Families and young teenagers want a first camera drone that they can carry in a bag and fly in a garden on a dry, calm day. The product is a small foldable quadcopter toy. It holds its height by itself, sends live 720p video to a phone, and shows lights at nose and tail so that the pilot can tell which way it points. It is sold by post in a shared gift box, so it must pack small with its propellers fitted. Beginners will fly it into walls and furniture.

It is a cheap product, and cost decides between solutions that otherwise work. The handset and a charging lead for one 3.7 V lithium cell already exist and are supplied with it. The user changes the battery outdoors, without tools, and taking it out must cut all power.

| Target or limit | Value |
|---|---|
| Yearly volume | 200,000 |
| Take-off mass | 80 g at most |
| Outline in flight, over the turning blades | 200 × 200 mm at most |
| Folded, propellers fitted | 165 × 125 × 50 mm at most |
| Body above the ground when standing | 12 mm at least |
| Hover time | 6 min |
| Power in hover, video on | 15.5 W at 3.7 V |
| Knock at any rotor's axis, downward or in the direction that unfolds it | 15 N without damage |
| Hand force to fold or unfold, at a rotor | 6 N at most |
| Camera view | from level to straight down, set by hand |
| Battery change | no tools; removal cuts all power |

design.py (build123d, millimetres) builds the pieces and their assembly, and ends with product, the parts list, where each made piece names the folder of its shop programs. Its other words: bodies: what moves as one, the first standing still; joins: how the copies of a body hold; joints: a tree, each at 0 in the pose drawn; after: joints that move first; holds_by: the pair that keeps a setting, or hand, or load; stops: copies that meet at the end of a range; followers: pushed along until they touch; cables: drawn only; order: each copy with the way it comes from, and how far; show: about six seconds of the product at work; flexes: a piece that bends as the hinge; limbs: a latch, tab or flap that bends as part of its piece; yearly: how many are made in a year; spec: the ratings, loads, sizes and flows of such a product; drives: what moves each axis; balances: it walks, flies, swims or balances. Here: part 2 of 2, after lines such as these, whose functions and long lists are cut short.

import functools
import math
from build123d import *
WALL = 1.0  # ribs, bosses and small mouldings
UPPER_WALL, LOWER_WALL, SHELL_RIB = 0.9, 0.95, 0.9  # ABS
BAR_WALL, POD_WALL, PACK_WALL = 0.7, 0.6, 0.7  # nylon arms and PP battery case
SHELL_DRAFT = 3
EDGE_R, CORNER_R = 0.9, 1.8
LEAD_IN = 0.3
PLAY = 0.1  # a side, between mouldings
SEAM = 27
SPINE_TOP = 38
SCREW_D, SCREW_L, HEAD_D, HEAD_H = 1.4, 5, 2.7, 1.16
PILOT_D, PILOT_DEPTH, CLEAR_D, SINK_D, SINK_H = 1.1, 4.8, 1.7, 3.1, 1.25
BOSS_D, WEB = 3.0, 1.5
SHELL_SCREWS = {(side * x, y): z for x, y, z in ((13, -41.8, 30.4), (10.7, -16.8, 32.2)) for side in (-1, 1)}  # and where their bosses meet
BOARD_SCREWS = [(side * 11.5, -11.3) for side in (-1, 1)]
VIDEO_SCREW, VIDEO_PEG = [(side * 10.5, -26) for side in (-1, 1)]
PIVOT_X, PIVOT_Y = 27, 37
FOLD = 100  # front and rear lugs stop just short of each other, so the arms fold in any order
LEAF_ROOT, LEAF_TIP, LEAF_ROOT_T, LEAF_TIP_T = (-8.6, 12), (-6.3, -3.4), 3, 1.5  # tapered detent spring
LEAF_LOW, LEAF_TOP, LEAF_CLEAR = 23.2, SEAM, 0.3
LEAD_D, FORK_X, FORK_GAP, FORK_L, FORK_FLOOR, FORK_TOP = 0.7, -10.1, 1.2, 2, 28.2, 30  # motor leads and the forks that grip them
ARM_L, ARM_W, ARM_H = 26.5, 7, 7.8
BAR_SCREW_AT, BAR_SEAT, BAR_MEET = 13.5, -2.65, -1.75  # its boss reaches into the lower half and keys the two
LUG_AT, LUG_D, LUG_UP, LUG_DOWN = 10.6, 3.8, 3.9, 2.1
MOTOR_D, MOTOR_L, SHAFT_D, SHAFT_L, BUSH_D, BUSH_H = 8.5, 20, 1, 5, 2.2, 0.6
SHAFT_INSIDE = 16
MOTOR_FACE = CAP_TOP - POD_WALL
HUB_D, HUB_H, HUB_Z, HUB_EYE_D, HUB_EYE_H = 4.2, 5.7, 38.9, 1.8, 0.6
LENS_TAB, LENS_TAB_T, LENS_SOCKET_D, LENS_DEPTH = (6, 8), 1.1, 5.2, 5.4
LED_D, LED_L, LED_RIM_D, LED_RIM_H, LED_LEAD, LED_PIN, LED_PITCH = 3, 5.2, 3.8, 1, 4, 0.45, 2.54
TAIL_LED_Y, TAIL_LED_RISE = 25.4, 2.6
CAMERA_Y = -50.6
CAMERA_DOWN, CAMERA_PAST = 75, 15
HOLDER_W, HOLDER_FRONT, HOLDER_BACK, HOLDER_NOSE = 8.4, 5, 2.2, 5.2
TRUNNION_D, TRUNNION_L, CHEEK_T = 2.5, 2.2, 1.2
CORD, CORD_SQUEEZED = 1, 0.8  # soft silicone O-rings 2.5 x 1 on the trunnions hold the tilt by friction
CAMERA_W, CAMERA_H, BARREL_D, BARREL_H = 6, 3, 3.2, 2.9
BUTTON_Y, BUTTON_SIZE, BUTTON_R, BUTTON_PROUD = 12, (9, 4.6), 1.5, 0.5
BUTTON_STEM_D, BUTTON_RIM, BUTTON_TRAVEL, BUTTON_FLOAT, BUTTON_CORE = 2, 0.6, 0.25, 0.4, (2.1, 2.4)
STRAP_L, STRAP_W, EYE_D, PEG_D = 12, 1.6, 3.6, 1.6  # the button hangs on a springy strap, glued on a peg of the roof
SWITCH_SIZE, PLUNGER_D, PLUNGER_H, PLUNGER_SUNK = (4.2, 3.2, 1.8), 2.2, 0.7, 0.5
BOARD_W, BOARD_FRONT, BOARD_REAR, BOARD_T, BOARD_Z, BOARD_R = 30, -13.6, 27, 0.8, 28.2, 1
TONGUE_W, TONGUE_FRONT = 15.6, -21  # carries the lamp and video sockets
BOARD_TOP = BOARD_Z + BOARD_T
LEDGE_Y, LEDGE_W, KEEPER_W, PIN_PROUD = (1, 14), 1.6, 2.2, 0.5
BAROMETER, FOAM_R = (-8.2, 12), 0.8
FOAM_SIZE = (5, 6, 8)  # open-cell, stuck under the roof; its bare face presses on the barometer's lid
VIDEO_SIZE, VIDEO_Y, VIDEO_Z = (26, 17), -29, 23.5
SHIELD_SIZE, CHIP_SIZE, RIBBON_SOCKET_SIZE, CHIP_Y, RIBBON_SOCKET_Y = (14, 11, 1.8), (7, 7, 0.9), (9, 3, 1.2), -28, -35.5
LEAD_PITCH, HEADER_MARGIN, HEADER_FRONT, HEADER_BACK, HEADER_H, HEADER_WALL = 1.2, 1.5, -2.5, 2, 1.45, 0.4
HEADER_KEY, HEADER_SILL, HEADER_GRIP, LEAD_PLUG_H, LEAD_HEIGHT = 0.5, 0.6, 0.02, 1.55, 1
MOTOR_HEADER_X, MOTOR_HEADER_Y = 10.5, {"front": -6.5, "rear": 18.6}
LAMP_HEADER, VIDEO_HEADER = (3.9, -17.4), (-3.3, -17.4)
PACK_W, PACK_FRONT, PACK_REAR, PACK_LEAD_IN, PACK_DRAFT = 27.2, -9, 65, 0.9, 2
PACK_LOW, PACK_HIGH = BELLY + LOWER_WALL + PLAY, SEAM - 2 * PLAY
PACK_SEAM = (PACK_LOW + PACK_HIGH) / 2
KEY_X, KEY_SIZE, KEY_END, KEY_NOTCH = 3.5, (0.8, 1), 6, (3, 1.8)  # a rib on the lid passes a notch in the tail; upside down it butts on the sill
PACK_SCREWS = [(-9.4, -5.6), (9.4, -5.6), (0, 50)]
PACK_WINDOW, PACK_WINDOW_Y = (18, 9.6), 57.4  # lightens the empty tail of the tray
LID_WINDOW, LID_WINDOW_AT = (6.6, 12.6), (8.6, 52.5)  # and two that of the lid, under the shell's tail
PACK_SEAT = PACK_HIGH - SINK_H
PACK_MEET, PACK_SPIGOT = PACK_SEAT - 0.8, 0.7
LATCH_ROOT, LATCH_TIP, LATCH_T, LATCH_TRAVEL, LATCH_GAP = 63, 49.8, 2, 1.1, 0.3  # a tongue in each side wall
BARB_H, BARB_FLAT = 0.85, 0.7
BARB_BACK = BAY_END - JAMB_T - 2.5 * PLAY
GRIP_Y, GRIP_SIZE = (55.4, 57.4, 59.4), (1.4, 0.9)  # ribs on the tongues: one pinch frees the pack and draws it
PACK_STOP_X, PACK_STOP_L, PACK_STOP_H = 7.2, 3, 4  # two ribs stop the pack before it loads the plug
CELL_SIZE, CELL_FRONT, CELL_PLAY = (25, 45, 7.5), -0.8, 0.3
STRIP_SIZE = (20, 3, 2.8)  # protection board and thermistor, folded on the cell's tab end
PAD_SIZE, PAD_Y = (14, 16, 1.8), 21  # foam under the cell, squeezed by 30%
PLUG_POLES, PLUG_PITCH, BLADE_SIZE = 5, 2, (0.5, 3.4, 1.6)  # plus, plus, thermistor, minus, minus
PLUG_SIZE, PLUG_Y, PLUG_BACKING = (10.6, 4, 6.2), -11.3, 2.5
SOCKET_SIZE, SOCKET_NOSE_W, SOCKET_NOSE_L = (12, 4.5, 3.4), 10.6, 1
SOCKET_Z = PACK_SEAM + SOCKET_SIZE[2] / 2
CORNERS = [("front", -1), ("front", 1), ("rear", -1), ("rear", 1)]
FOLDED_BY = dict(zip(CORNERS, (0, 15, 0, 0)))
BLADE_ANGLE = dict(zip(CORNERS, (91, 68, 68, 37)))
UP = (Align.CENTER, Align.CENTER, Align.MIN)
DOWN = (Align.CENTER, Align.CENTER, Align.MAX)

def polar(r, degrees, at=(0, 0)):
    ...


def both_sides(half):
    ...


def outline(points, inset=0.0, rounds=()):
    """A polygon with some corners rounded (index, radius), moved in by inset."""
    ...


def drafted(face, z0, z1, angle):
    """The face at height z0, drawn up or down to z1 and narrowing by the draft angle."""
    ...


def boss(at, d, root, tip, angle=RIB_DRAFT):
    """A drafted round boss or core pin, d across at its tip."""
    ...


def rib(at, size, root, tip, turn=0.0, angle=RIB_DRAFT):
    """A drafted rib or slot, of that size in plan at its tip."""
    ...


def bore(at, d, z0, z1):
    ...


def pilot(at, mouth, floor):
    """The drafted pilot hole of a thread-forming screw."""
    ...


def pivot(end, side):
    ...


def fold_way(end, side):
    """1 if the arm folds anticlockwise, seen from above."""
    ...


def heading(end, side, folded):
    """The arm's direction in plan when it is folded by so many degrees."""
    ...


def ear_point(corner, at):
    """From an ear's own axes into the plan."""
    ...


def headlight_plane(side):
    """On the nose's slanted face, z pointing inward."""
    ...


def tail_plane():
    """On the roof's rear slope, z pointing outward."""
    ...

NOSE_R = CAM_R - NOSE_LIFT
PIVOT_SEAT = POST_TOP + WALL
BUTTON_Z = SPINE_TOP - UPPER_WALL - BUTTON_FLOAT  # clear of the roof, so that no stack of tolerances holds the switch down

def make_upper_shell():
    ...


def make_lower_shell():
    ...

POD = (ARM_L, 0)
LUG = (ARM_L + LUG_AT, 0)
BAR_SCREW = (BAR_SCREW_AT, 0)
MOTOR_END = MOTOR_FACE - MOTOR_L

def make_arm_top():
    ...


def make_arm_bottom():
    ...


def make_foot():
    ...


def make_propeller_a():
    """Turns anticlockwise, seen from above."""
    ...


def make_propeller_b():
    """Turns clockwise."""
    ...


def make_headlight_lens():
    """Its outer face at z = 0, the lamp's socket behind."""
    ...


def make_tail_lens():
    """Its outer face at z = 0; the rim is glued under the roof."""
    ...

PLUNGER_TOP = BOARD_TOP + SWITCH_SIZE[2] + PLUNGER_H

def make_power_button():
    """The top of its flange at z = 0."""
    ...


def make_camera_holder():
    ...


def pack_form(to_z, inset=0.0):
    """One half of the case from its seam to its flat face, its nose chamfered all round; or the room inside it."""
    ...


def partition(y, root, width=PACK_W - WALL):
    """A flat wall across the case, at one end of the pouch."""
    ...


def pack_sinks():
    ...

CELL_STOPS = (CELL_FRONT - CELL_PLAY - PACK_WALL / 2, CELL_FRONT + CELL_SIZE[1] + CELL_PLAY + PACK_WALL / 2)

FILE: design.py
def latch_outside():
    """On the right-hand tongue: a barb with a ramp toward the front and a square back, and the finger's ribs."""
    x, top = PACK_W / 2, PACK_SEAM - LATCH_GAP
    barb = [(x - WALL, LATCH_TIP), (x - PLAY, LATCH_TIP), (x + BARB_H, BARB_BACK - BARB_FLAT), (x + BARB_H, BARB_BACK), (x - WALL, BARB_BACK)]
    grips = [Pos(x + (GRIP_SIZE[0] - WALL) / 2, y) * Face.make_rect(GRIP_SIZE[0] + WALL, GRIP_SIZE[1] + 2 * PLAY) for y in GRIP_Y]
    return [drafted(outline(barb), top, PACK_LOW + WALL, SHELL_DRAFT - 1), *(drafted(face, top, PACK_LOW, 1) for face in grips)]


@functools.cache
def tray_form():
    with BuildPart() as form:
        add(latch_outside())
        mirror(about=Plane.YZ)
        add(pack_form(PACK_LOW))
    return form.part


def make_battery_tray():
    floor, inner, length = PACK_LOW + PACK_WALL / 2, PACK_W / 2 - LATCH_T, LATCH_ROOT - LATCH_TIP
    with BuildPart() as inside:
        for side in (-1, 1):
            add(rib((side * (inner + 1), (LATCH_TIP + PACK_REAR) / 2), (2, PACK_REAR - LATCH_TIP), floor, PACK_SEAM))
            add(rib((side * (inner - LATCH_TRAVEL - WALL), LATCH_TIP + 2), (2 * WALL - 2 * PLAY, PACK_WALL), floor, PACK_SEAM - WALL))  # the tongue's stop
            add(rib((side * SOCKET_NOSE_W / 3, PACK_FRONT + SOCKET_SIZE[1] / 2), (PACK_WALL, SOCKET_SIZE[1] - WALL), floor, PACK_SEAM))
        add(rib((0, (LATCH_ROOT + PACK_REAR) / 2), (PACK_W, PACK_REAR - LATCH_ROOT), floor, PACK_SEAM))
        add([partition(CELL_STOPS[1], floor), partition(PACK_FRONT + PACK_WALL - PLAY, floor, 2 * (PACK_STOP_X + WALL))])  # the front wall meets the stops
        add(pack_form(PACK_LOW, PACK_WALL / 2), mode=Mode.INTERSECT)
    with BuildPart() as slits:
        add(rib((inner - LATCH_TRAVEL / 2, LATCH_TIP + (length - WALL) / 2), (LATCH_TRAVEL - PLAY, length + WALL - PLAY), PACK_SEAM, PACK_LOW))
        add(rib((inner + 1 - LATCH_TRAVEL / 2, LATCH_TIP - WALL / 2), (2 + LATCH_TRAVEL - PLAY, WALL), PACK_SEAM, PACK_LOW))
        add(rib((inner + 1, LATCH_TIP + length / 2), (3, length), PACK_SEAM, PACK_SEAM - LATCH_GAP))
        mirror(about=Plane.YZ)
    with BuildPart() as tray:
        add(tray_form())
        add(pack_form(PACK_LOW, PACK_WALL), mode=Mode.SUBTRACT)
        add(inside.part)
        add(slits.part, mode=Mode.SUBTRACT)
        add([boss(at, BOSS_D, floor, PACK_MEET) for at in PACK_SCREWS])
        add([pilot(at, PACK_MEET, PACK_MEET - PILOT_DEPTH) for at in PACK_SCREWS], mode=Mode.SUBTRACT)
        with BuildSketch(Plane.XY.offset(PACK_LOW)):
            with Locations((0, PACK_WINDOW_Y)):
                RectangleRounded(*PACK_WINDOW, CORNER_R)
        extrude(amount=PACK_WALL, mode=Mode.SUBTRACT)
    return tray.part


@functools.cache
def lid_form():
    start = PACK_FRONT + 2 * PLAY
    with BuildPart() as form:
        add(pack_form(PACK_HIGH))
        add(rib((KEY_X, (start + KEY_END) / 2), (KEY_SIZE[0], KEY_END - start), PACK_HIGH - PACK_LEAD_IN - PLAY, PACK_HIGH + KEY_SIZE[1]))
        add(pack_sinks(), mode=Mode.SUBTRACT)
    return form.part


def make_battery_lid():
    roof, socket_back, socket_top = PACK_HIGH - PACK_WALL / 2, PACK_FRONT + SOCKET_SIZE[1] + PLAY, PACK_SEAM + SOCKET_SIZE[2] + PLAY / 2
    with BuildPart() as inside:
        add([partition(y, roof) for y in CELL_STOPS])
        for side in (-1, 1):  # behind and over the socket
            x = side * (SOCKET_SIZE[0] - PACK_WALL) / 2
            add(rib((x, (socket_back + CELL_STOPS[0]) / 2), (PACK_WALL, CELL_STOPS[0] - socket_back), roof, PACK_SEAM))
            add(rib((x, socket_back - 1), (PACK_WALL, 3), roof, socket_top))
        add([boss(at, SINK_D + 2 * PACK_WALL + PLAY, roof, PACK_MEET - PACK_SPIGOT) for at in PACK_SCREWS])
        add(pack_form(PACK_HIGH, PACK_WALL / 2), mode=Mode.INTERSECT)
    with BuildPart() as lid:
        add(lid_form())
        add(pack_form(PACK_HIGH, PACK_WALL), mode=Mode.SUBTRACT)
        add(rib((0, PACK_FRONT), (SOCKET_NOSE_W + PLAY, 3), PACK_SEAM, socket_top, angle=1), mode=Mode.SUBTRACT)
        add(inside.part)
        add(pack_sinks(), mode=Mode.SUBTRACT)
        for at in PACK_SCREWS:
            add([boss(at, BOSS_D + 2 * PLAY, PACK_SEAM, PACK_MEET), bore(at, CLEAR_D, PACK_MEET, PACK_HIGH)], mode=Mode.SUBTRACT)
        with BuildSketch(Plane.XY.offset(PACK_HIGH)):
            with Locations((0, LID_WINDOW_AT[1])):
                with GridLocations(2 * LID_WINDOW_AT[0], 0, 2, 1):
                    RectangleRounded(*LID_WINDOW, CORNER_R)
        extrude(amount=-PACK_WALL, mode=Mode.SUBTRACT)
    return lid.part


# ---------------------------------------------------------------- flight board and foam

WIRE_HOLE_D, PLUG_HOLE_D = 0.8, 1.1
ANTENNA_PAD = (13.3, 7)
PLUG_PINS = [(((PLUG_POLES - 1) / 2 - k) * PLUG_PITCH, PLUG_Y) for k in range(PLUG_POLES)]
TAIL_LED_PINS = [(side * LED_PITCH / 2, TAIL_LED_Y) for side in (-1, 1)]
BOARD_PLAN = both_sides([(TONGUE_W / 2, TONGUE_FRONT), (TONGUE_W / 2, BOARD_FRONT), (BOARD_W / 2, BOARD_FRONT), (BOARD_W / 2, BOARD_REAR)])
# Each lead connector: its place, its turn (at 0 the leads leave toward -y) and its poles
HEADERS = {**{(end, side): ((side * MOTOR_HEADER_X, MOTOR_HEADER_Y[end]), side * 90, 2) for end, side in CORNERS}, "lamps": (LAMP_HEADER, 0, 3), "video": (VIDEO_HEADER, 0, 4)}


def make_flight_board():
    with BuildPart() as board:
        with BuildSketch() as plan:
            Polygon(*BOARD_PLAN, align=None)
            fillet(plan.vertices(), BOARD_R)
            with Locations(*BOARD_SCREWS):
                Circle(CLEAR_D / 2, mode=Mode.SUBTRACT)
            with Locations(ANTENNA_PAD, *TAIL_LED_PINS):
                Circle(WIRE_HOLE_D / 2, mode=Mode.SUBTRACT)
            with Locations(*PLUG_PINS):
                Circle(PLUG_HOLE_D / 2, mode=Mode.SUBTRACT)
        extrude(amount=BOARD_T)
    return board.part


def foam_block(size):
    with BuildPart() as foam:
        with BuildSketch():
            RectangleRounded(*size[:2], FOAM_R)
        extrude(amount=size[2])
    return foam.part


def make_barometer_foam():
    return foam_block(FOAM_SIZE)


def make_cell_pad():
    return foam_block(PAD_SIZE)


# ---------------------------------------------------------------- bought parts


def make_screw():
    with BuildPart() as screw:
        with BuildSketch(Plane.XZ):
            Polygon((0, -SCREW_L), (0.15, -SCREW_L), (SCREW_D / 2, 0.8 * SCREW_D - SCREW_L), (SCREW_D / 2, 0), (HEAD_D / 2, 0), (HEAD_D / 2, 0.67), (0.95, HEAD_H), (0, HEAD_H), align=None)
        revolve(axis=Axis.Z)
        with BuildSketch(Plane.XY.offset(HEAD_H)):
            Rectangle(1.5, 0.35)
            Rectangle(0.35, 1.5)
        extrude(amount=-0.6, mode=Mode.SUBTRACT)
    return screw.part


def make_motor_can():
    """The front face at z = 0."""
    with BuildPart() as can:
        Cylinder(MOTOR_D / 2, MOTOR_L, align=DOWN)
        chamfer(can.edges().sort_by(Axis.Z)[-1], 0.3)
        Cylinder(BUSH_D / 2, BUSH_H, align=UP)
        add(bore((0, 0), SHAFT_D + 0.04, BUSH_H, -SHAFT_INSIDE), mode=Mode.SUBTRACT)
    return can.part


def make_motor_shaft():
    with BuildPart() as shaft:
        add(bore((0, 0), SHAFT_D, BUSH_H + SHAFT_L, PLAY - SHAFT_INSIDE))
        chamfer(shaft.edges().sort_by(Axis.Z)[-1], 0.15)
    return shaft.part


def make_led(bent=False):
    """Its flange on z = 0; bent leads turn toward +y."""
    with BuildPart() as led:
        Cylinder(LED_D / 2, LED_L - LED_D / 2, align=UP)
        with Locations((0, 0, LED_L - LED_D / 2)):
            Sphere(LED_D / 2)
        Cylinder(LED_RIM_D / 2, LED_RIM_H, align=UP)
        with GridLocations(LED_PITCH, 0, 2, 1):
            Box(LED_PIN, LED_PIN, LED_LEAD + LED_PIN / 2 * bent, align=DOWN)
            if bent:
                with Locations((0, 0, -LED_LEAD)):
                    Box(LED_PIN, TAIL_LED_RISE + BOARD_T + PIN_PROUD, LED_PIN, align=(Align.CENTER, Align.MIN, Align.CENTER))
    return led.part


def make_friction_ring():
    with BuildPart() as ring:
        Torus((TRUNNION_D + CORD) / 2, CORD / 2)
    return ring.part


def make_camera():
    with BuildPart() as camera:
        Box(CAMERA_W, CAMERA_W, CAMERA_H)
        Cylinder(BARREL_D / 2, CAMERA_H / 2 + BARREL_H, align=UP)
        with Locations((0, 0, CAMERA_H / 2 + BARREL_H)):
            Cone(0.5, 1.1, 0.4, align=DOWN, mode=Mode.SUBTRACT)
    return camera.part


def make_video_module():
    """Board, radio shield below, encoder chip and ribbon socket above."""
    with BuildPart() as module:
        with BuildSketch():
            with Locations((0, VIDEO_Y)):
                RectangleRounded(*VIDEO_SIZE, 1)
            with Locations(VIDEO_SCREW, VIDEO_PEG):
                Circle(CLEAR_D / 2, mode=Mode.SUBTRACT)
        extrude(amount=BOARD_T)
        with Locations((0, CHIP_Y, 0)):
            Box(*SHIELD_SIZE, align=DOWN)
        with Locations((0, CHIP_Y, BOARD_T)):
            Box(*CHIP_SIZE, align=UP)
        with Locations((0, RIBBON_SOCKET_Y, BOARD_T)):
            Box(*RIBBON_SOCKET_SIZE, align=UP)
    return module.part


def make_switch_case():
    with BuildPart() as case:
        Box(*SWITCH_SIZE, align=UP)
        add(bore((0, 0), PLUNGER_D + PLAY, SWITCH_SIZE[2], SWITCH_SIZE[2] - PLUNGER_SUNK - BUTTON_TRAVEL), mode=Mode.SUBTRACT)
    return case.part


def make_switch_plunger():
    with BuildPart() as plunger:
        Cylinder(PLUNGER_D / 2, PLUNGER_H + PLUNGER_SUNK, align=DOWN)
    return plunger.part


def make_battery_plug():
    """It hangs under z = 0, blades toward +y."""
    with BuildPart() as plug:
        Box(*PLUG_SIZE, align=DOWN)
        with GridLocations(PLUG_PITCH, 0, PLUG_POLES, 1):
            Cylinder(PLUG_HOLE_D / 2 - PLAY, BOARD_T + PIN_PROUD, align=UP)
            with Locations((0, (PLUG_SIZE[1] + BLADE_SIZE[1]) / 2, SOCKET_Z - BOARD_Z)):
                Box(*BLADE_SIZE)
    return plug.part


def make_battery_socket():
    """Its mouth at y = 0."""
    width, depth, height = SOCKET_SIZE
    forward = (Align.CENTER, Align.MIN, Align.CENTER)
    with BuildPart() as socket:
        Box(SOCKET_NOSE_W, depth, height, align=forward)
        with Locations((0, SOCKET_NOSE_L, 0)):
            Box(width, depth - SOCKET_NOSE_L, height, align=forward)
        with GridLocations(PLUG_PITCH, 0, PLUG_POLES, 1):
            Box(BLADE_SIZE[0], depth - 0.7, BLADE_SIZE[2] + 0.4, align=forward, mode=Mode.SUBTRACT)
    return socket.part


def make_cell():
    with BuildPart() as cell:
        Box(*CELL_SIZE, align=(Align.CENTER, Align.MIN, Align.MAX))
        fillet(cell.edges().filter_by(Axis.Y), 1.5)
        with Locations((0, 0, -CELL_SIZE[2])):
            Box(*STRIP_SIZE, align=(Align.CENTER, Align.MAX, Align.MIN))
    return cell.part


def lead_plug_plan(poles, inset=0.0):
    """One corner is cut off, so that the plug goes in one way only."""
    half, front, back = (poles - 1) * LEAD_PITCH / 2 + HEADER_MARGIN - HEADER_WALL, HEADER_FRONT + HEADER_WALL, HEADER_BACK - HEADER_WALL
    return outline([(-half, front), (half, front), (half, back), (HEADER_KEY - half, back), (-half, back - HEADER_KEY)], inset)


def make_lead_socket(poles):
    """On the board at z = 0; the leads leave toward -y."""
    span = (poles - 1) * LEAD_PITCH
    with BuildPart() as socket:
        with Locations((0, HEADER_FRONT, 0)):
            Box(span + 2 * HEADER_MARGIN, HEADER_BACK - HEADER_FRONT, HEADER_H, align=(Align.CENTER, Align.MIN, Align.MIN))
        with Locations((0, HEADER_FRONT, HEADER_SILL)):
            Box(span + LEAD_PITCH, 3 * HEADER_WALL, HEADER_H, align=UP, mode=Mode.SUBTRACT)
        with BuildSketch(Plane.XY.offset(HEADER_WALL / 2)):
            add(lead_plug_plan(poles, HEADER_GRIP))
        extrude(amount=HEADER_H, mode=Mode.SUBTRACT)
    return socket.part


def make_lead_plug(poles):
    with BuildPart() as plug:
        with BuildSketch(Plane.XY.offset(HEADER_WALL / 2)):
            add(lead_plug_plan(poles))
        extrude(amount=LEAD_PLUG_H - HEADER_WALL / 2)
    return plug.part


# ---------------------------------------------------------------- assembly


def on_arm(corner, at=(0, 0), z=0.0, flip=False):
    """A place on an arm, from its pivot and seam."""
    return Location((*pivot(*corner), SEAM), (0, 0, heading(*corner, FOLDED_BY[corner]))) * Location((*at, z), (180 * flip, 0, 0))


def rotor_at(corner):
    return polar(ARM_L, heading(*corner, FOLDED_BY[corner]), pivot(*corner))


def header_place(name):
    at, turn, _ = HEADERS[name]
    return Location((*at, BOARD_TOP), (0, 0, turn))


A_CORNERS, B_CORNERS = CORNERS[::3], CORNERS[1:3]
CAMERA_PLACE = Location((0, CAMERA_Y, SEAM), (90 + CAMERA_DOWN, 0, 0))
LAMP_PLACE = {side: headlight_plane(side).location * Location((0, 0, LENS_DEPTH + LED_RIM_H), (180, 0, 0)) for side in (-1, 1)}

if __name__ == "__main__":
    arm_top, arm_bottom, foot, screw = make_arm_top(), make_arm_bottom(), make_foot(), make_screw()
    can, shaft, propeller_a, propeller_b = make_motor_can(), make_motor_shaft(), make_propeller_a(), make_propeller_b()
    lens, led, ring = make_headlight_lens(), make_led(), make_friction_ring()
    motor_socket, motor_plug = make_lead_socket(2), make_lead_plug(2)
    assembly = Compound(children=[
        Location() * make_lower_shell(),  # Lower shell-1
        Location() * make_upper_shell(),  # Upper shell-1
        *[on_arm(c) * arm_top for c in CORNERS],  # Arm top
        *[on_arm(c) * arm_bottom for c in CORNERS],  # Arm bottom
        *[on_arm(c, POD, -SEAM) * foot for c in CORNERS],  # Foot
        *[on_arm(c, LUG, -LUG_DOWN, flip=True) * screw for c in CORNERS],  # Lug screw
        *[on_arm(c, BAR_SCREW, BAR_SEAT, flip=True) * screw for c in CORNERS],  # Bar screw
        *[on_arm(c, POD, MOTOR_FACE) * can for c in A_CORNERS],  # Motor A can
        *[on_arm(c, POD, MOTOR_FACE) * shaft for c in A_CORNERS],  # Motor A shaft
        *[on_arm(c, POD, MOTOR_FACE) * can for c in B_CORNERS],  # Motor B can
        *[on_arm(c, POD, MOTOR_FACE) * shaft for c in B_CORNERS],  # Motor B shaft
        *[Location((*rotor_at(c), HUB_Z), (0, 0, BLADE_ANGLE[c])) * propeller_a for c in A_CORNERS],  # Propeller A
        *[Location((*rotor_at(c), HUB_Z), (0, 0, BLADE_ANGLE[c])) * propeller_b for c in B_CORNERS],  # Propeller B
        *[Location((*pivot(*c), PIVOT_SEAT)) * screw for c in CORNERS],  # Pivot screw
        *[Location((*at, meet - WEB), (180, 0, 0)) * screw for at, meet in SHELL_SCREWS.items()],  # Shell screw
        *[headlight_plane(side).location * lens for side in (-1, 1)],  # Headlight lens
        *[LAMP_PLACE[side] * led for side in (-1, 1)],  # Headlight LED
        tail_plane().offset(WALL - UPPER_WALL).location * make_tail_lens(),  # Tail lens-1
        Location((0, TAIL_LED_Y + LED_LEAD, BOARD_TOP + TAIL_LED_RISE), (-90, 0, 0)) * make_led(bent=True),  # Tail LED-1
        CAMERA_PLACE * make_camera_holder(),  # Camera holder-1
        CAMERA_PLACE * make_camera(),  # Camera-1
        *[Location((side * (HOLDER_W + CORD_SQUEEZED) / 2, CAMERA_Y, SEAM), (0, 90, 0)) * ring for side in (-1, 1)],  # Friction ring
        Location((0, 0, VIDEO_Z)) * make_video_module(),  # Video module-1
        Location((0, 0, BOARD_Z)) * make_flight_board(),  # Flight board-1
        *[Location((*at, z + BOARD_T)) * screw for places, z in ((BOARD_SCREWS, BOARD_Z), ([VIDEO_SCREW], VIDEO_Z)) for at in places],  # Board screw
        *[header_place(c) * motor_socket for c in CORNERS],  # Motor socket
        *[header_place(c) * motor_plug for c in CORNERS],  # Motor plug
        header_place("lamps") * make_lead_socket(3),  # Lamp socket-1
        header_place("lamps") * make_lead_plug(3),  # Lamp plug-1
        header_place("video") * make_lead_socket(4),  # Video socket-1
        header_place("video") * make_lead_plug(4),  # Video plug-1
        Location((*BAROMETER, SPINE_TOP - UPPER_WALL - FOAM_SIZE[2])) * make_barometer_foam(),  # Barometer foam-1
        Location((0, BUTTON_Y, BOARD_TOP)) * make_switch_case(),  # Switch case-1
        Location((0, BUTTON_Y, PLUNGER_TOP)) * make_switch_plunger(),  # Switch plunger-1
        Location((0, BUTTON_Y, BUTTON_Z)) * make_power_button(),  # Power button-1
        Location((0, PLUG_Y, BOARD_Z)) * make_battery_plug(),  # Battery plug-1
        Location() * make_battery_tray(),  # Battery tray-1
        Location() * make_battery_lid(),  # Battery lid-1
        *[Location((*at, PACK_SEAT)) * screw for at in PACK_SCREWS],  # Battery screw
        Location((0, PACK_FRONT, SOCKET_Z)) * make_battery_socket(),  # Battery socket-1
        Location((0, CELL_FRONT, PACK_HIGH - PACK_WALL)) * make_cell(),  # Cell-1
        Location((0, PAD_Y, PACK_LOW + PACK_WALL)) * make_cell_pad(),  # Cell pad-1
    ])

# ---------------------------------------------------------------- wiring

LEAD_BEND, LEAD_WRAP, PAD_BEND = 2.6, 3.65, 2.7  # radii in the pod, round the pivot and into the board
LEAD_EXIT = 1.6  # from the motor's axis


def point(place):
    return [round(v, 3) for v in place.position]


def lead(d, colour, *stations):
    """A wire through (body, point) stations, running smoothly through each."""
    spots = [Vector(*p) for _, p in stations]
    steps = [b - a for a, b in zip(spots, spots[1:])]
    ways = [way.normalized() for way in (steps[0], *(a / a.length**2 + b / b.length**2 for a, b in zip(steps, steps[1:])), steps[-1])]
    return {"d": d, "finish": f"{colour} plastic", "through": [[body, list(p), list(way)] for (body, _), p, way in zip(stations, spots, ways)]}


def in_body(*points):
    return [("body", p) for p in points]


def into_pad(pad, way):
    """Down into a hole of the flight board, from that direction in plan."""
    bend = [*(polar(PAD_BEND, angle, (PAD_BEND, 0.3)) for angle in (90, 135, 180)), (0, -BOARD_T / 2)]
    return in_body(*((*polar(out, way, pad), BOARD_TOP + up) for out, up in bend))


def place_name(corner):
    return f"{corner[0]} {'left' if corner[1] < 0 else 'right'}"


def into_plug(name, pole):
    """Level into one pole of a lead plug."""
    x = (pole - (HEADERS[name][2] - 1) / 2) * LEAD_PITCH
    return in_body(*(point(header_place(name) * Pos(x, HEADER_FRONT + y, LEAD_HEIGHT)) for y in (-0.4, HEADER_WALL + PLAY)))


def motor_lead(corner, k, colour):
    """Under the can, up the cup, along the arm's upper half, round the hub, in a slack bow to the fork and into its plug.
    Folding unwinds 5 mm from the hub, which the bow takes up."""
    (end, side), way = corner, fold_way(*corner)
    exit_x, z = ARM_L - LEAD_EXIT, 0.6 + 0.8 * k
    loop = [polar(LEAD_BEND, -angle, (exit_x - LEAD_BEND, MOTOR_END - 0.5)) for angle in range(0, 181, 45)]
    knee = [polar(LEAD_BEND, angle, (exit_x - 3 * LEAD_BEND, z - LEAD_BEND)) for angle in range(0, 91, 30)]
    in_pod = [(exit_x, MOTOR_END), *loop, (loop[-1][0], MOTOR_END + 1), (knee[0][0], knee[0][1] - 1), *knee]
    beside = ARM_W / 2 - BAR_WALL - LEAD_D * 0.85
    in_bar = [(BAR_SCREW_AT + 1, beside), (BAR_SCREW_AT - 2, beside), (7, beside - 0.4), (4.8, beside - 0.6), *(polar(LEAD_WRAP, angle) for angle in (40, 52, 56))]
    on_its_arm = [*((x, beside - LEAD_D * (1 - k), height) for x, height in in_pod), *((x, y, z) for x, y in in_bar)]
    stations = [(f"{place_name(corner)} arm", point(on_arm(corner, (x, way * y), height))) for x, y, height in on_its_arm]
    lane, fork_z, pole = FORK_X + (k - 0.5) * (FORK_GAP - LEAD_D), FORK_FLOOR + LEAD_D, LEAF_ROOT[1]
    bow = [(-8, 5, SEAM + z + 0.4), (lane + 0.4, 8.2, fork_z + k / 4 - 0.3), (lane, pole, fork_z), (lane, pole + FORK_L, fork_z)]
    socket_y, plug_z = MOTOR_HEADER_Y[end] + (k - 0.5) * LEAD_PITCH * side, BOARD_TOP + LEAD_HEIGHT
    turn_in = (side * (PIVOT_X + lane - 1), socket_y + math.copysign(1, pivot(*corner)[1]), plug_z - 0.2)
    onward = [(side * (PIVOT_X + lane), socket_y - 3.5, plug_z - 0.4), turn_in] if end == "front" else [turn_in]
    return lead(LEAD_D, colour, *stations, *in_body(*((*ear_point(corner, p[:2]), p[2]) for p in bow), *onward), *into_plug(corner, k))


def lamp_lead(side, k):
    """The anodes go to the outer poles, both cathodes to the middle one."""
    pin = side * LED_PITCH * (0.5 - k)
    start = [point(LAMP_PLACE[side] * Pos(pin, 0, -LED_LEAD - out)) for out in (0, 1.2)]
    pole = 1 if k else 1 + side
    x, z = LAMP_HEADER[0] + (pole - 1) * LEAD_PITCH, BOARD_TOP + LEAD_HEIGHT
    return lead(0.5, ("red", "black")[k], *in_body(*start, (side * (3 + 2 * k), -38, 28.5 + k), (x, -25, z + k * side / 4)), *into_plug("lamps", pole))


def video_lead(k, colour):
    x, top, y = VIDEO_HEADER[0] + (k - 1.5) * LEAD_PITCH, VIDEO_Z + BOARD_T, VIDEO_HEADER[1] + HEADER_FRONT - 1
    knee = [(x, *polar(PAD_BEND, angle, (y, BOARD_TOP + LEAD_HEIGHT - PAD_BEND))) for angle in (180, 135, 90)]
    return lead(0.6, colour, *in_body((x, y - PAD_BEND, top), (x, y - PAD_BEND, top + 1.5), *knee), *into_plug("video", k))


def cell_lead(pole, d, colour):
    """From the socket's back down to the protection strip."""
    x, back, strip_top = 1.5 * pole * PLUG_PITCH, PACK_FRONT + SOCKET_SIZE[1], PACK_HIGH - PACK_WALL - CELL_SIZE[2] + STRIP_SIZE[2]
    bend = SOCKET_Z - strip_top
    return lead(d, colour, *in_body(*((x, *polar(bend, angle, (back, strip_top))) for angle in (90, 45, 0))))


LEAD_COLOURS = {c: ("white", "black") if c in A_CORNERS else ("red", "blue") for c in CORNERS}
RIBBON = [("camera", point(CAMERA_PLACE * Pos(0, 0, -CAMERA_H / 2))), ("camera", point(CAMERA_PLACE * Pos(0, 0, -HOLDER_BACK))),
          *in_body((0, -46.5, 32.3), (0, -43, 29.5), (0, -39, VIDEO_Z + 1.5), (0, RIBBON_SOCKET_Y - RIBBON_SOCKET_SIZE[1] / 2, VIDEO_Z + 1.4))]

# ---------------------------------------------------------------- product

MOTOR = "coreless brushed motor 8.5 x 20 mm 3.7 V 2.8 A, 1 mm shaft, "
MOTOR_A, MOTOR_B = MOTOR + "anticlockwise", MOTOR + "clockwise"
SWITCH = "tact switch PTS810 4.2 x 3.2 x 2.5 mm, 1.6 N"
SCREW = f"TAPPING {SCREW_D}x{SCREW_L}"
WHITE = "white plastic"
UPWARD, DOWNWARD = [0, 0, 1], [0, 0, -1]
STRAP_FREE = STRAP_L - EYE_D / 2
BUTTON_TURN = round(math.degrees(BUTTON_TRAVEL / STRAP_FREE), 1)
NUMBER = {corner: k for k, corner in enumerate(CORNERS, 1)}
# The propellers are turned out of the way by hand before one arm folds, or before all four do.
CLEAR_OF_ARMS, STOWED = (-85, -85, -85, -85), (-15, -30, 20, 75)
HAND = {c: (letter, k) for letter, pair in (("A", A_CORNERS), ("B", B_CORNERS)) for k, c in enumerate(pair, 1)}


def copies(name, count):
    return [f"{name}-{k}" for k in range(1, count + 1)]


def of_arm(name, corner):
    return f"{name}-{NUMBER[corner]}"


def of_rotor(name, corner):
    return name.format(HAND[corner][0]) + f"-{HAND[corner][1]}"


def moulded(name, material="ABS", finish=WHITE):
    return {name: {"folder": name.lower().replace(" ", "_"), "material": material, "finish": finish}}


def arm_steps(c):
    return {"group": place_name(c), "steps": [
        {"put": [of_arm("Arm top", c)]},
        {"put": [of_rotor("Motor {} can", c), of_rotor("Motor {} shaft", c)], "from": DOWNWARD, "travel": 22},
        {"put": [of_arm("Arm bottom", c)], "from": DOWNWARD, "travel": 16},
        {"put": [of_arm("Lug screw", c), of_arm("Bar screw", c)], "from": DOWNWARD, "travel": 30},
        {"put": [of_arm("Foot", c)], "from": DOWNWARD, "travel": 6}]}


def rotors(angles, turns=0):
    return {f"{place_name(c)} rotor": angle + 360 * turns for c, angle in zip(CORNERS, angles)}


def arms(end, share):
    """The front or rear pair, open (0) or folded (1)."""
    return {f"{place_name(c)} fold": share * FOLD - FOLDED_BY[c] for c in CORNERS if c[0] == end}


def detent_limb(c):
    x, y = LEAF_ROOT[0], LEAF_ROOT[1] - FORK_L
    ends = [ear_point(c, (x - LEAF_ROOT_T / 2 - PLAY, y)), ear_point(c, (2 * PLAY - NOSE_R + LEAD_IN, LEAF_TIP[1] - PLAY))]
    box = [[pick(p[0] for p in ends), pick(p[1] for p in ends), z] for pick, z in ((min, LEAF_LOW - PLAY), (max, LEAF_TOP + PLAY))]
    return {"name": f"{place_name(c)} detent", "of": "Lower shell-1", "box": box,
            "at": [*ear_point(c, (x, y)), (LEAF_LOW + LEAF_TOP) / 2], "axis": [0, 0, -fold_way(*c)], "range": [0, 4.4]}


def lead_pair(name, poles, grams):
    kind = f"Molex Pico-EZmate {poles} poles at 1.2 mm, 3 A, keyed"
    return {f"{name} socket": {"bought": f"board socket 78171, {kind}", "finish": "black plastic", "material": "LCP", "grams": grams},
            f"{name} plug": {"bought": f"lead plug 78172, {kind}", "finish": WHITE, "material": "LCP", "grams": grams}}


LEAD_SOCKETS = [*copies("Motor socket", 4), "Lamp socket-1", "Video socket-1"]
LEAD_PLUGS = [*copies("Motor plug", 4), "Lamp plug-1", "Video plug-1"]

product = {
    "name": "Folding camera quadcopter, toy drone",
    "yearly": 200000,

    "pieces": {
        **moulded("Lower shell"), **moulded("Upper shell"),
        **moulded("Arm top", "PA6"), **moulded("Arm bottom", "PA6"),  # the motor cans reach 125 C or more, too hot for ABS
        **moulded("Foot", "rubber", "black rubber"),
        **moulded("Propeller A", "PP"), **moulded("Propeller B", "PP"),
        **moulded("Headlight lens", "PC", "opal white plastic"), **moulded("Tail lens", "PC", "#f6b9b9 plastic"),
        **moulded("Camera holder"), **moulded("Power button"), **moulded("Battery tray", "PP"), **moulded("Battery lid", "PP"),
        "Flight board": {"folder": "flight_board", "material": "FR4", "finish": "green plastic"},
        "Barometer foam": {"folder": "barometer_foam", "material": "foam", "finish": "black rubber"},
        "Cell pad": {"folder": "cell_pad", "material": "foam", "finish": "black rubber"},
        "Motor A can": {"bought": MOTOR_A, "finish": "nickel", "material": "steel", "grams": 4.75},
        "Motor A shaft": {"bought": MOTOR_A, "finish": "steel", "material": "steel", "grams": 0.15},
        "Motor B can": {"bought": MOTOR_B, "finish": "nickel", "material": "steel", "grams": 4.75},
        "Motor B shaft": {"bought": MOTOR_B, "finish": "steel", "material": "steel", "grams": 0.15},
        **{name: {"bought": SCREW, "finish": "blackened steel"} for name in ("Pivot screw", "Shell screw", "Lug screw", "Bar screw", "Board screw", "Battery screw")},
        "Headlight LED": {"bought": "LED 3", "finish": WHITE},
        "Tail LED": {"bought": "red LED lamp 3 mm 2 V 10 mA, leads bent square", "finish": "red plastic", "material": "epoxy", "grams": 0.1},
        "Camera": {"bought": "camera module 720p 6 x 6 mm with lens and ribbon", "finish": "black plastic", "material": "plastic", "grams": 0.4},
        "Friction ring": {"bought": f"ORING {TRUNNION_D}x{CORD}", "finish": "white rubber"},
        "Video module": {"bought": "Wi-Fi video transmitter module 3.7 V 0.9 W", "finish": "blue plastic", "material": "FR4", "grams": 2.4},
        "Switch case": {"bought": SWITCH, "finish": "steel", "material": "plastic", "grams": 0.05},
        "Switch plunger": {"bought": SWITCH, "finish": "black plastic", "material": "plastic", "grams": 0.01},
        **lead_pair("Motor", 2, 0.02), **lead_pair("Lamp", 3, 0.03), **lead_pair("Video", 4, 0.04),
        "Battery plug": {"bought": "battery blade plug, 5 poles at 2.0 mm, 10 A a blade, 16 A on paired blades", "finish": "black plastic", "material": "PA6", "grams": 0.5},
        "Battery socket": {"bought": "battery blade socket, 5 poles at 2.0 mm, 10 A a blade, 16 A on paired blades", "finish": "black plastic", "material": "PA6", "grams": 0.35},
        "Cell": {"bought": "LiPo battery cell 752545 3.7 V 0.65 Ah 25C with protection circuit and thermistor", "finish": "aluminium", "material": "lithium polymer", "grams": 15.6},
    },
    "bodies": {
        "body": ["Lower shell-1"],
        **{f"{place_name(c)} arm": [*(of_arm(n, c) for n in ("Arm top", "Arm bottom", "Foot", "Lug screw", "Bar screw")), of_rotor("Motor {} can", c)] for c in CORNERS},
        **{f"{place_name(c)} propeller": [of_rotor("Motor {} shaft", c), of_rotor("Propeller {}", c)] for c in CORNERS},
        "camera": ["Camera holder-1", "Camera-1", *copies("Friction ring", 2)],
        "button": ["Power button-1"],
        "plunger": ["Switch plunger-1"],
    },
    "joins": [
        *([of_rotor("Motor {} can", c), of_arm("Arm top", c), "press"] for c in CORNERS),
        *([of_rotor("Motor {} shaft", c), of_rotor("Propeller {}", c), "press"] for c in CORNERS),
        *([of_arm("Foot", c), of_arm("Arm bottom", c), "snap"] for c in CORNERS),
        *([f"Headlight LED-{k}", f"Headlight lens-{k}", "glue"] for k in (1, 2)),
        *([part, "Flight board-1", "solder"] for part in ("Battery plug-1", "Switch case-1", "Tail LED-1", *LEAD_SOCKETS)),
        *([plug, socket, "press"] for plug, socket in zip(LEAD_PLUGS, LEAD_SOCKETS)),
        ["Barometer foam-1", "Upper shell-1", "glue"],  # self-adhesive on its top only, so the barometer breathes through it
        ["Power button-1", "Upper shell-1", "glue"],
        ["Tail lens-1", "Upper shell-1", "glue"],
        ["Camera-1", "Camera holder-1", "glue"],
        ["Cell pad-1", "Cell-1", "glue"],  # self-adhesive
        ["Battery tray-1", "Lower shell-1", "snap"],
    ],
    "joints": [
        # The leaves are drawn as moulded, into the cams: they press each arm against either stop, and drag on it in between
        *({"name": f"{place_name(c)} fold", "type": "hinge", "on": "body", "moves": f"{place_name(c)} arm", "at": [*pivot(*c), SEAM], "axis": [0, 0, fold_way(*c)],
           "range": [-FOLDED_BY[c], FOLD - FOLDED_BY[c]], "after": rotors(CLEAR_OF_ARMS), "holds_by": ["Lower shell-1", of_arm("Arm bottom", c)]} for c in CORNERS),
        *({"name": f"{place_name(c)} rotor", "type": "hinge", "on": f"{place_name(c)} arm", "moves": f"{place_name(c)} propeller", "at": [*rotor_at(c), HUB_Z],
           "axis": UPWARD if c in A_CORNERS else DOWNWARD} for c in CORNERS),
        {"name": "camera tilt", "type": "hinge", "on": "body", "moves": "camera", "at": [0, CAMERA_Y, SEAM], "axis": [-1, 0, 0], "range": [-CAMERA_PAST, CAMERA_DOWN],
         "holds_by": ["Friction ring-1", "Lower shell-1"]},
        {"name": "power", "type": "hinge", "on": "body", "moves": "button", "at": [0, BUTTON_Y - STRAP_FREE, BUTTON_Z - WALL / 2], "axis": [-1, 0, 0], "range": [0, BUTTON_TURN],
         "flexes": "Power button-1"},
        {"name": "switch", "type": "slide", "on": "body", "moves": "plunger", "at": [0, BUTTON_Y, PLUNGER_TOP], "axis": DOWNWARD, "range": [0, BUTTON_TRAVEL],
         "holds_by": ["Switch case-1", "Switch plunger-1"]},  # the switch's own spring returns the plunger, and the board latches the supply
    ],
    "stops": [{"joint": f"{place_name(c)} fold", "at": at - FOLDED_BY[c], "between": [of_arm("Arm bottom", c), "Lower shell-1"]} for c in CORNERS for at in (0, FOLD)],
    "limbs": [detent_limb(c) for c in CORNERS],
    "followers": [{"joint": f"{place_name(c)} detent", "between": [f"{place_name(c)} detent", of_arm("Arm bottom", c)], "toward": -1} for c in CORNERS]
    + [{"joint": "switch", "between": ["Switch plunger-1", "Power button-1"], "toward": -1}],
    # Rated is the torque in hover; speed and peak are full throttle at 3.7 V, and all three fall with the cell's voltage
    "drives": [{"joint": f"{place_name(c)} rotor", "by": [of_rotor("Motor {} can", c), of_rotor("Motor {} shaft", c)], "rated": 0.0015, "peak": 0.002, "speed": 17000 * 6} for c in CORNERS],
    "balances": True,  # in the air, by its inertial sensor; on the ground it stands on four feet
    # Rails: VBAT, 3.7 V from the cell through socket, plug J1 (two blades a pole) and shunt R25: 6.1 A in hover, 11.5 A at full throttle, with video and lamps;
    # +3V0, 3.0 V 50 mA from regulator U5, latched on by the button, for controller, inertial sensor, barometer, current amplifier and radio.
    # Motors: VBAT and low-side transistors Q1 to Q4, 2.8 A each, a pair of 28 AWG leads each from the keyed sockets J2 to J5.
    # Protection: U6 reads the shunt; the controller stops all motors when the current passes what their throttles should draw (a stalled rotor), and holds it to 12.5 A.
    # The cell's strip cuts off on a short and on over- and undervoltage. Its thermistor is on the middle blade, for the controller and for the USB charging lead, an accessory that isn't drawn.
    # Headlights: VBAT and transistor Q5, leads from socket J6. Tail light: on the board.
    # Video module: VBAT, ground, enable and data from socket J7; the camera hangs on its ribbon.
    # Stop: the button holds the controller in reset through Q6, whatever its program does, so all gates fall and the supply unlatches; the radio has a stop command too.
    "cables": [
        *(motor_lead(c, k, colour) for c in CORNERS for k, colour in enumerate(LEAD_COLOURS[c])),
        *(lamp_lead(side, k) for side in (-1, 1) for k in (0, 1)),
        *(video_lead(k, colour) for k, colour in enumerate(("red", "black", "yellow", "white"))),
        cell_lead(1, 0.6, "red"), cell_lead(-1, 0.6, "black"), cell_lead(0, 0.4, "yellow"),
        lead(0.2, "orange", *RIBBON),  # the camera's flat ribbon, which carries its supply and its video
        lead(0.5, "grey", *in_body((7.5, -22, 34), (9, -6, 34), (12, 2, 33)), *into_pad(ANTENNA_PAD, -105)),  # quarter-wave aerial
    ],
    "order": [
        {"put": ["Lower shell-1"]},
        {"put": ["Video module-1"], "from": UPWARD, "travel": 15},
        {"put": ["Board screw-3"], "from": UPWARD, "travel": 15},
        {"group": "flight board", "steps": [
            {"put": ["Flight board-1"]},
            {"put": ["Switch case-1", "Switch plunger-1"], "from": UPWARD, "travel": 5},
            {"put": ["Tail LED-1", *LEAD_SOCKETS], "from": UPWARD, "travel": 6},
            {"put": ["Battery plug-1"], "from": DOWNWARD, "travel": 5}]},
        {"put": ["@flight board"], "from": UPWARD, "travel": 15},
        {"put": ["Board screw-1", "Board screw-2"], "from": UPWARD, "travel": 12},
        {"group": "camera", "steps": [
            {"put": ["Camera holder-1"]},
            {"put": ["Camera-1"], "from": [0, *polar(1, CAMERA_DOWN)], "travel": 10},
            *({"put": [f"Friction ring-{k}"], "from": [side, 0, 0], "travel": 4} for k, side in ((1, -1), (2, 1)))]},
        {"put": ["@camera"], "from": UPWARD, "travel": 15},
        *({"group": f"headlight {k}", "steps": [{"put": [f"Headlight lens-{k}"]}, {"put": [f"Headlight LED-{k}"], "from": list(headlight_plane(side).z_dir), "travel": 8}]} for k, side in ((1, -1), (2, 1))),
        *({"put": [f"@headlight {k}"], "from": UPWARD, "travel": 12} for k in (1, 2)),
        *(arm_steps(c) for c in CORNERS),
        *({"put": [f"@{place_name(c)}"], "from": UPWARD, "travel": 35} for c in CORNERS),
        {"put": LEAD_PLUGS, "from": UPWARD, "travel": 6},
        {"group": "top", "steps": [
            {"put": ["Upper shell-1"]},
            {"put": ["Tail lens-1"], "from": list(-tail_plane().z_dir), "travel": 15},
            {"put": ["Power button-1"], "from": DOWNWARD, "travel": 15},
            {"put": ["Barometer foam-1"], "from": DOWNWARD, "travel": 15}]},
        {"put": ["@top"], "from": UPWARD, "travel": 22},
        {"put": copies("Pivot screw", 4), "from": UPWARD, "travel": 15},
        {"put": copies("Shell screw", 4), "from": DOWNWARD, "travel": 25},
        {"put": [*copies("Propeller A", 2), *copies("Propeller B", 2)], "from": UPWARD, "travel": 8},
        {"group": "battery", "steps": [
            {"put": ["Battery lid-1"]},
            {"put": ["Cell-1", "Battery socket-1"], "from": DOWNWARD, "travel": 12},
            {"put": ["Cell pad-1"], "from": DOWNWARD, "travel": 8},
            {"put": ["Battery tray-1"], "from": DOWNWARD, "travel": 10},
            {"put": copies("Battery screw", 3), "from": UPWARD, "travel": 8}]},
        {"put": ["@battery"], "from": [0, 1, 0], "travel": 70},
    ],
    "show": [
        {"move": arms("front", 0), "seconds": 0.3},
        {"move": rotors(STOWED), "seconds": 0.3},
        {"move": arms("rear", 1), "seconds": 0.6},
        {"move": arms("front", 1), "seconds": 0.6},
        {"move": arms("front", 0), "seconds": 0.6},
        {"move": arms("rear", 0), "seconds": 0.6},
        {"move": {"camera tilt": CAMERA_DOWN}, "seconds": 0.5},
        {"move": {"power": BUTTON_TURN}, "seconds": 0.2},
        {"move": {"power": 0}, "light": True, "seconds": 0.2},
        {"move": rotors(STOWED, turns=6), "seconds": 2.4, "steady": True},
    ],
    # The two loads stand for a knock on one pod, downward and against the open stop; a knock the other way folds the arm.
    "spec": {"grams": 77, "volts": 3.7, "watts": 22, "run_hours": 0.1, "use": "toy, outdoor", "loads": [
        {"on": "Arm top-1", "newtons": 15, "way": way, "at": [*rotor_at(CORNERS[0]), SEAM]} for way in (DOWNWARD, [*polar(1, heading(*CORNERS[0], 0) + 90), 0])]},
}
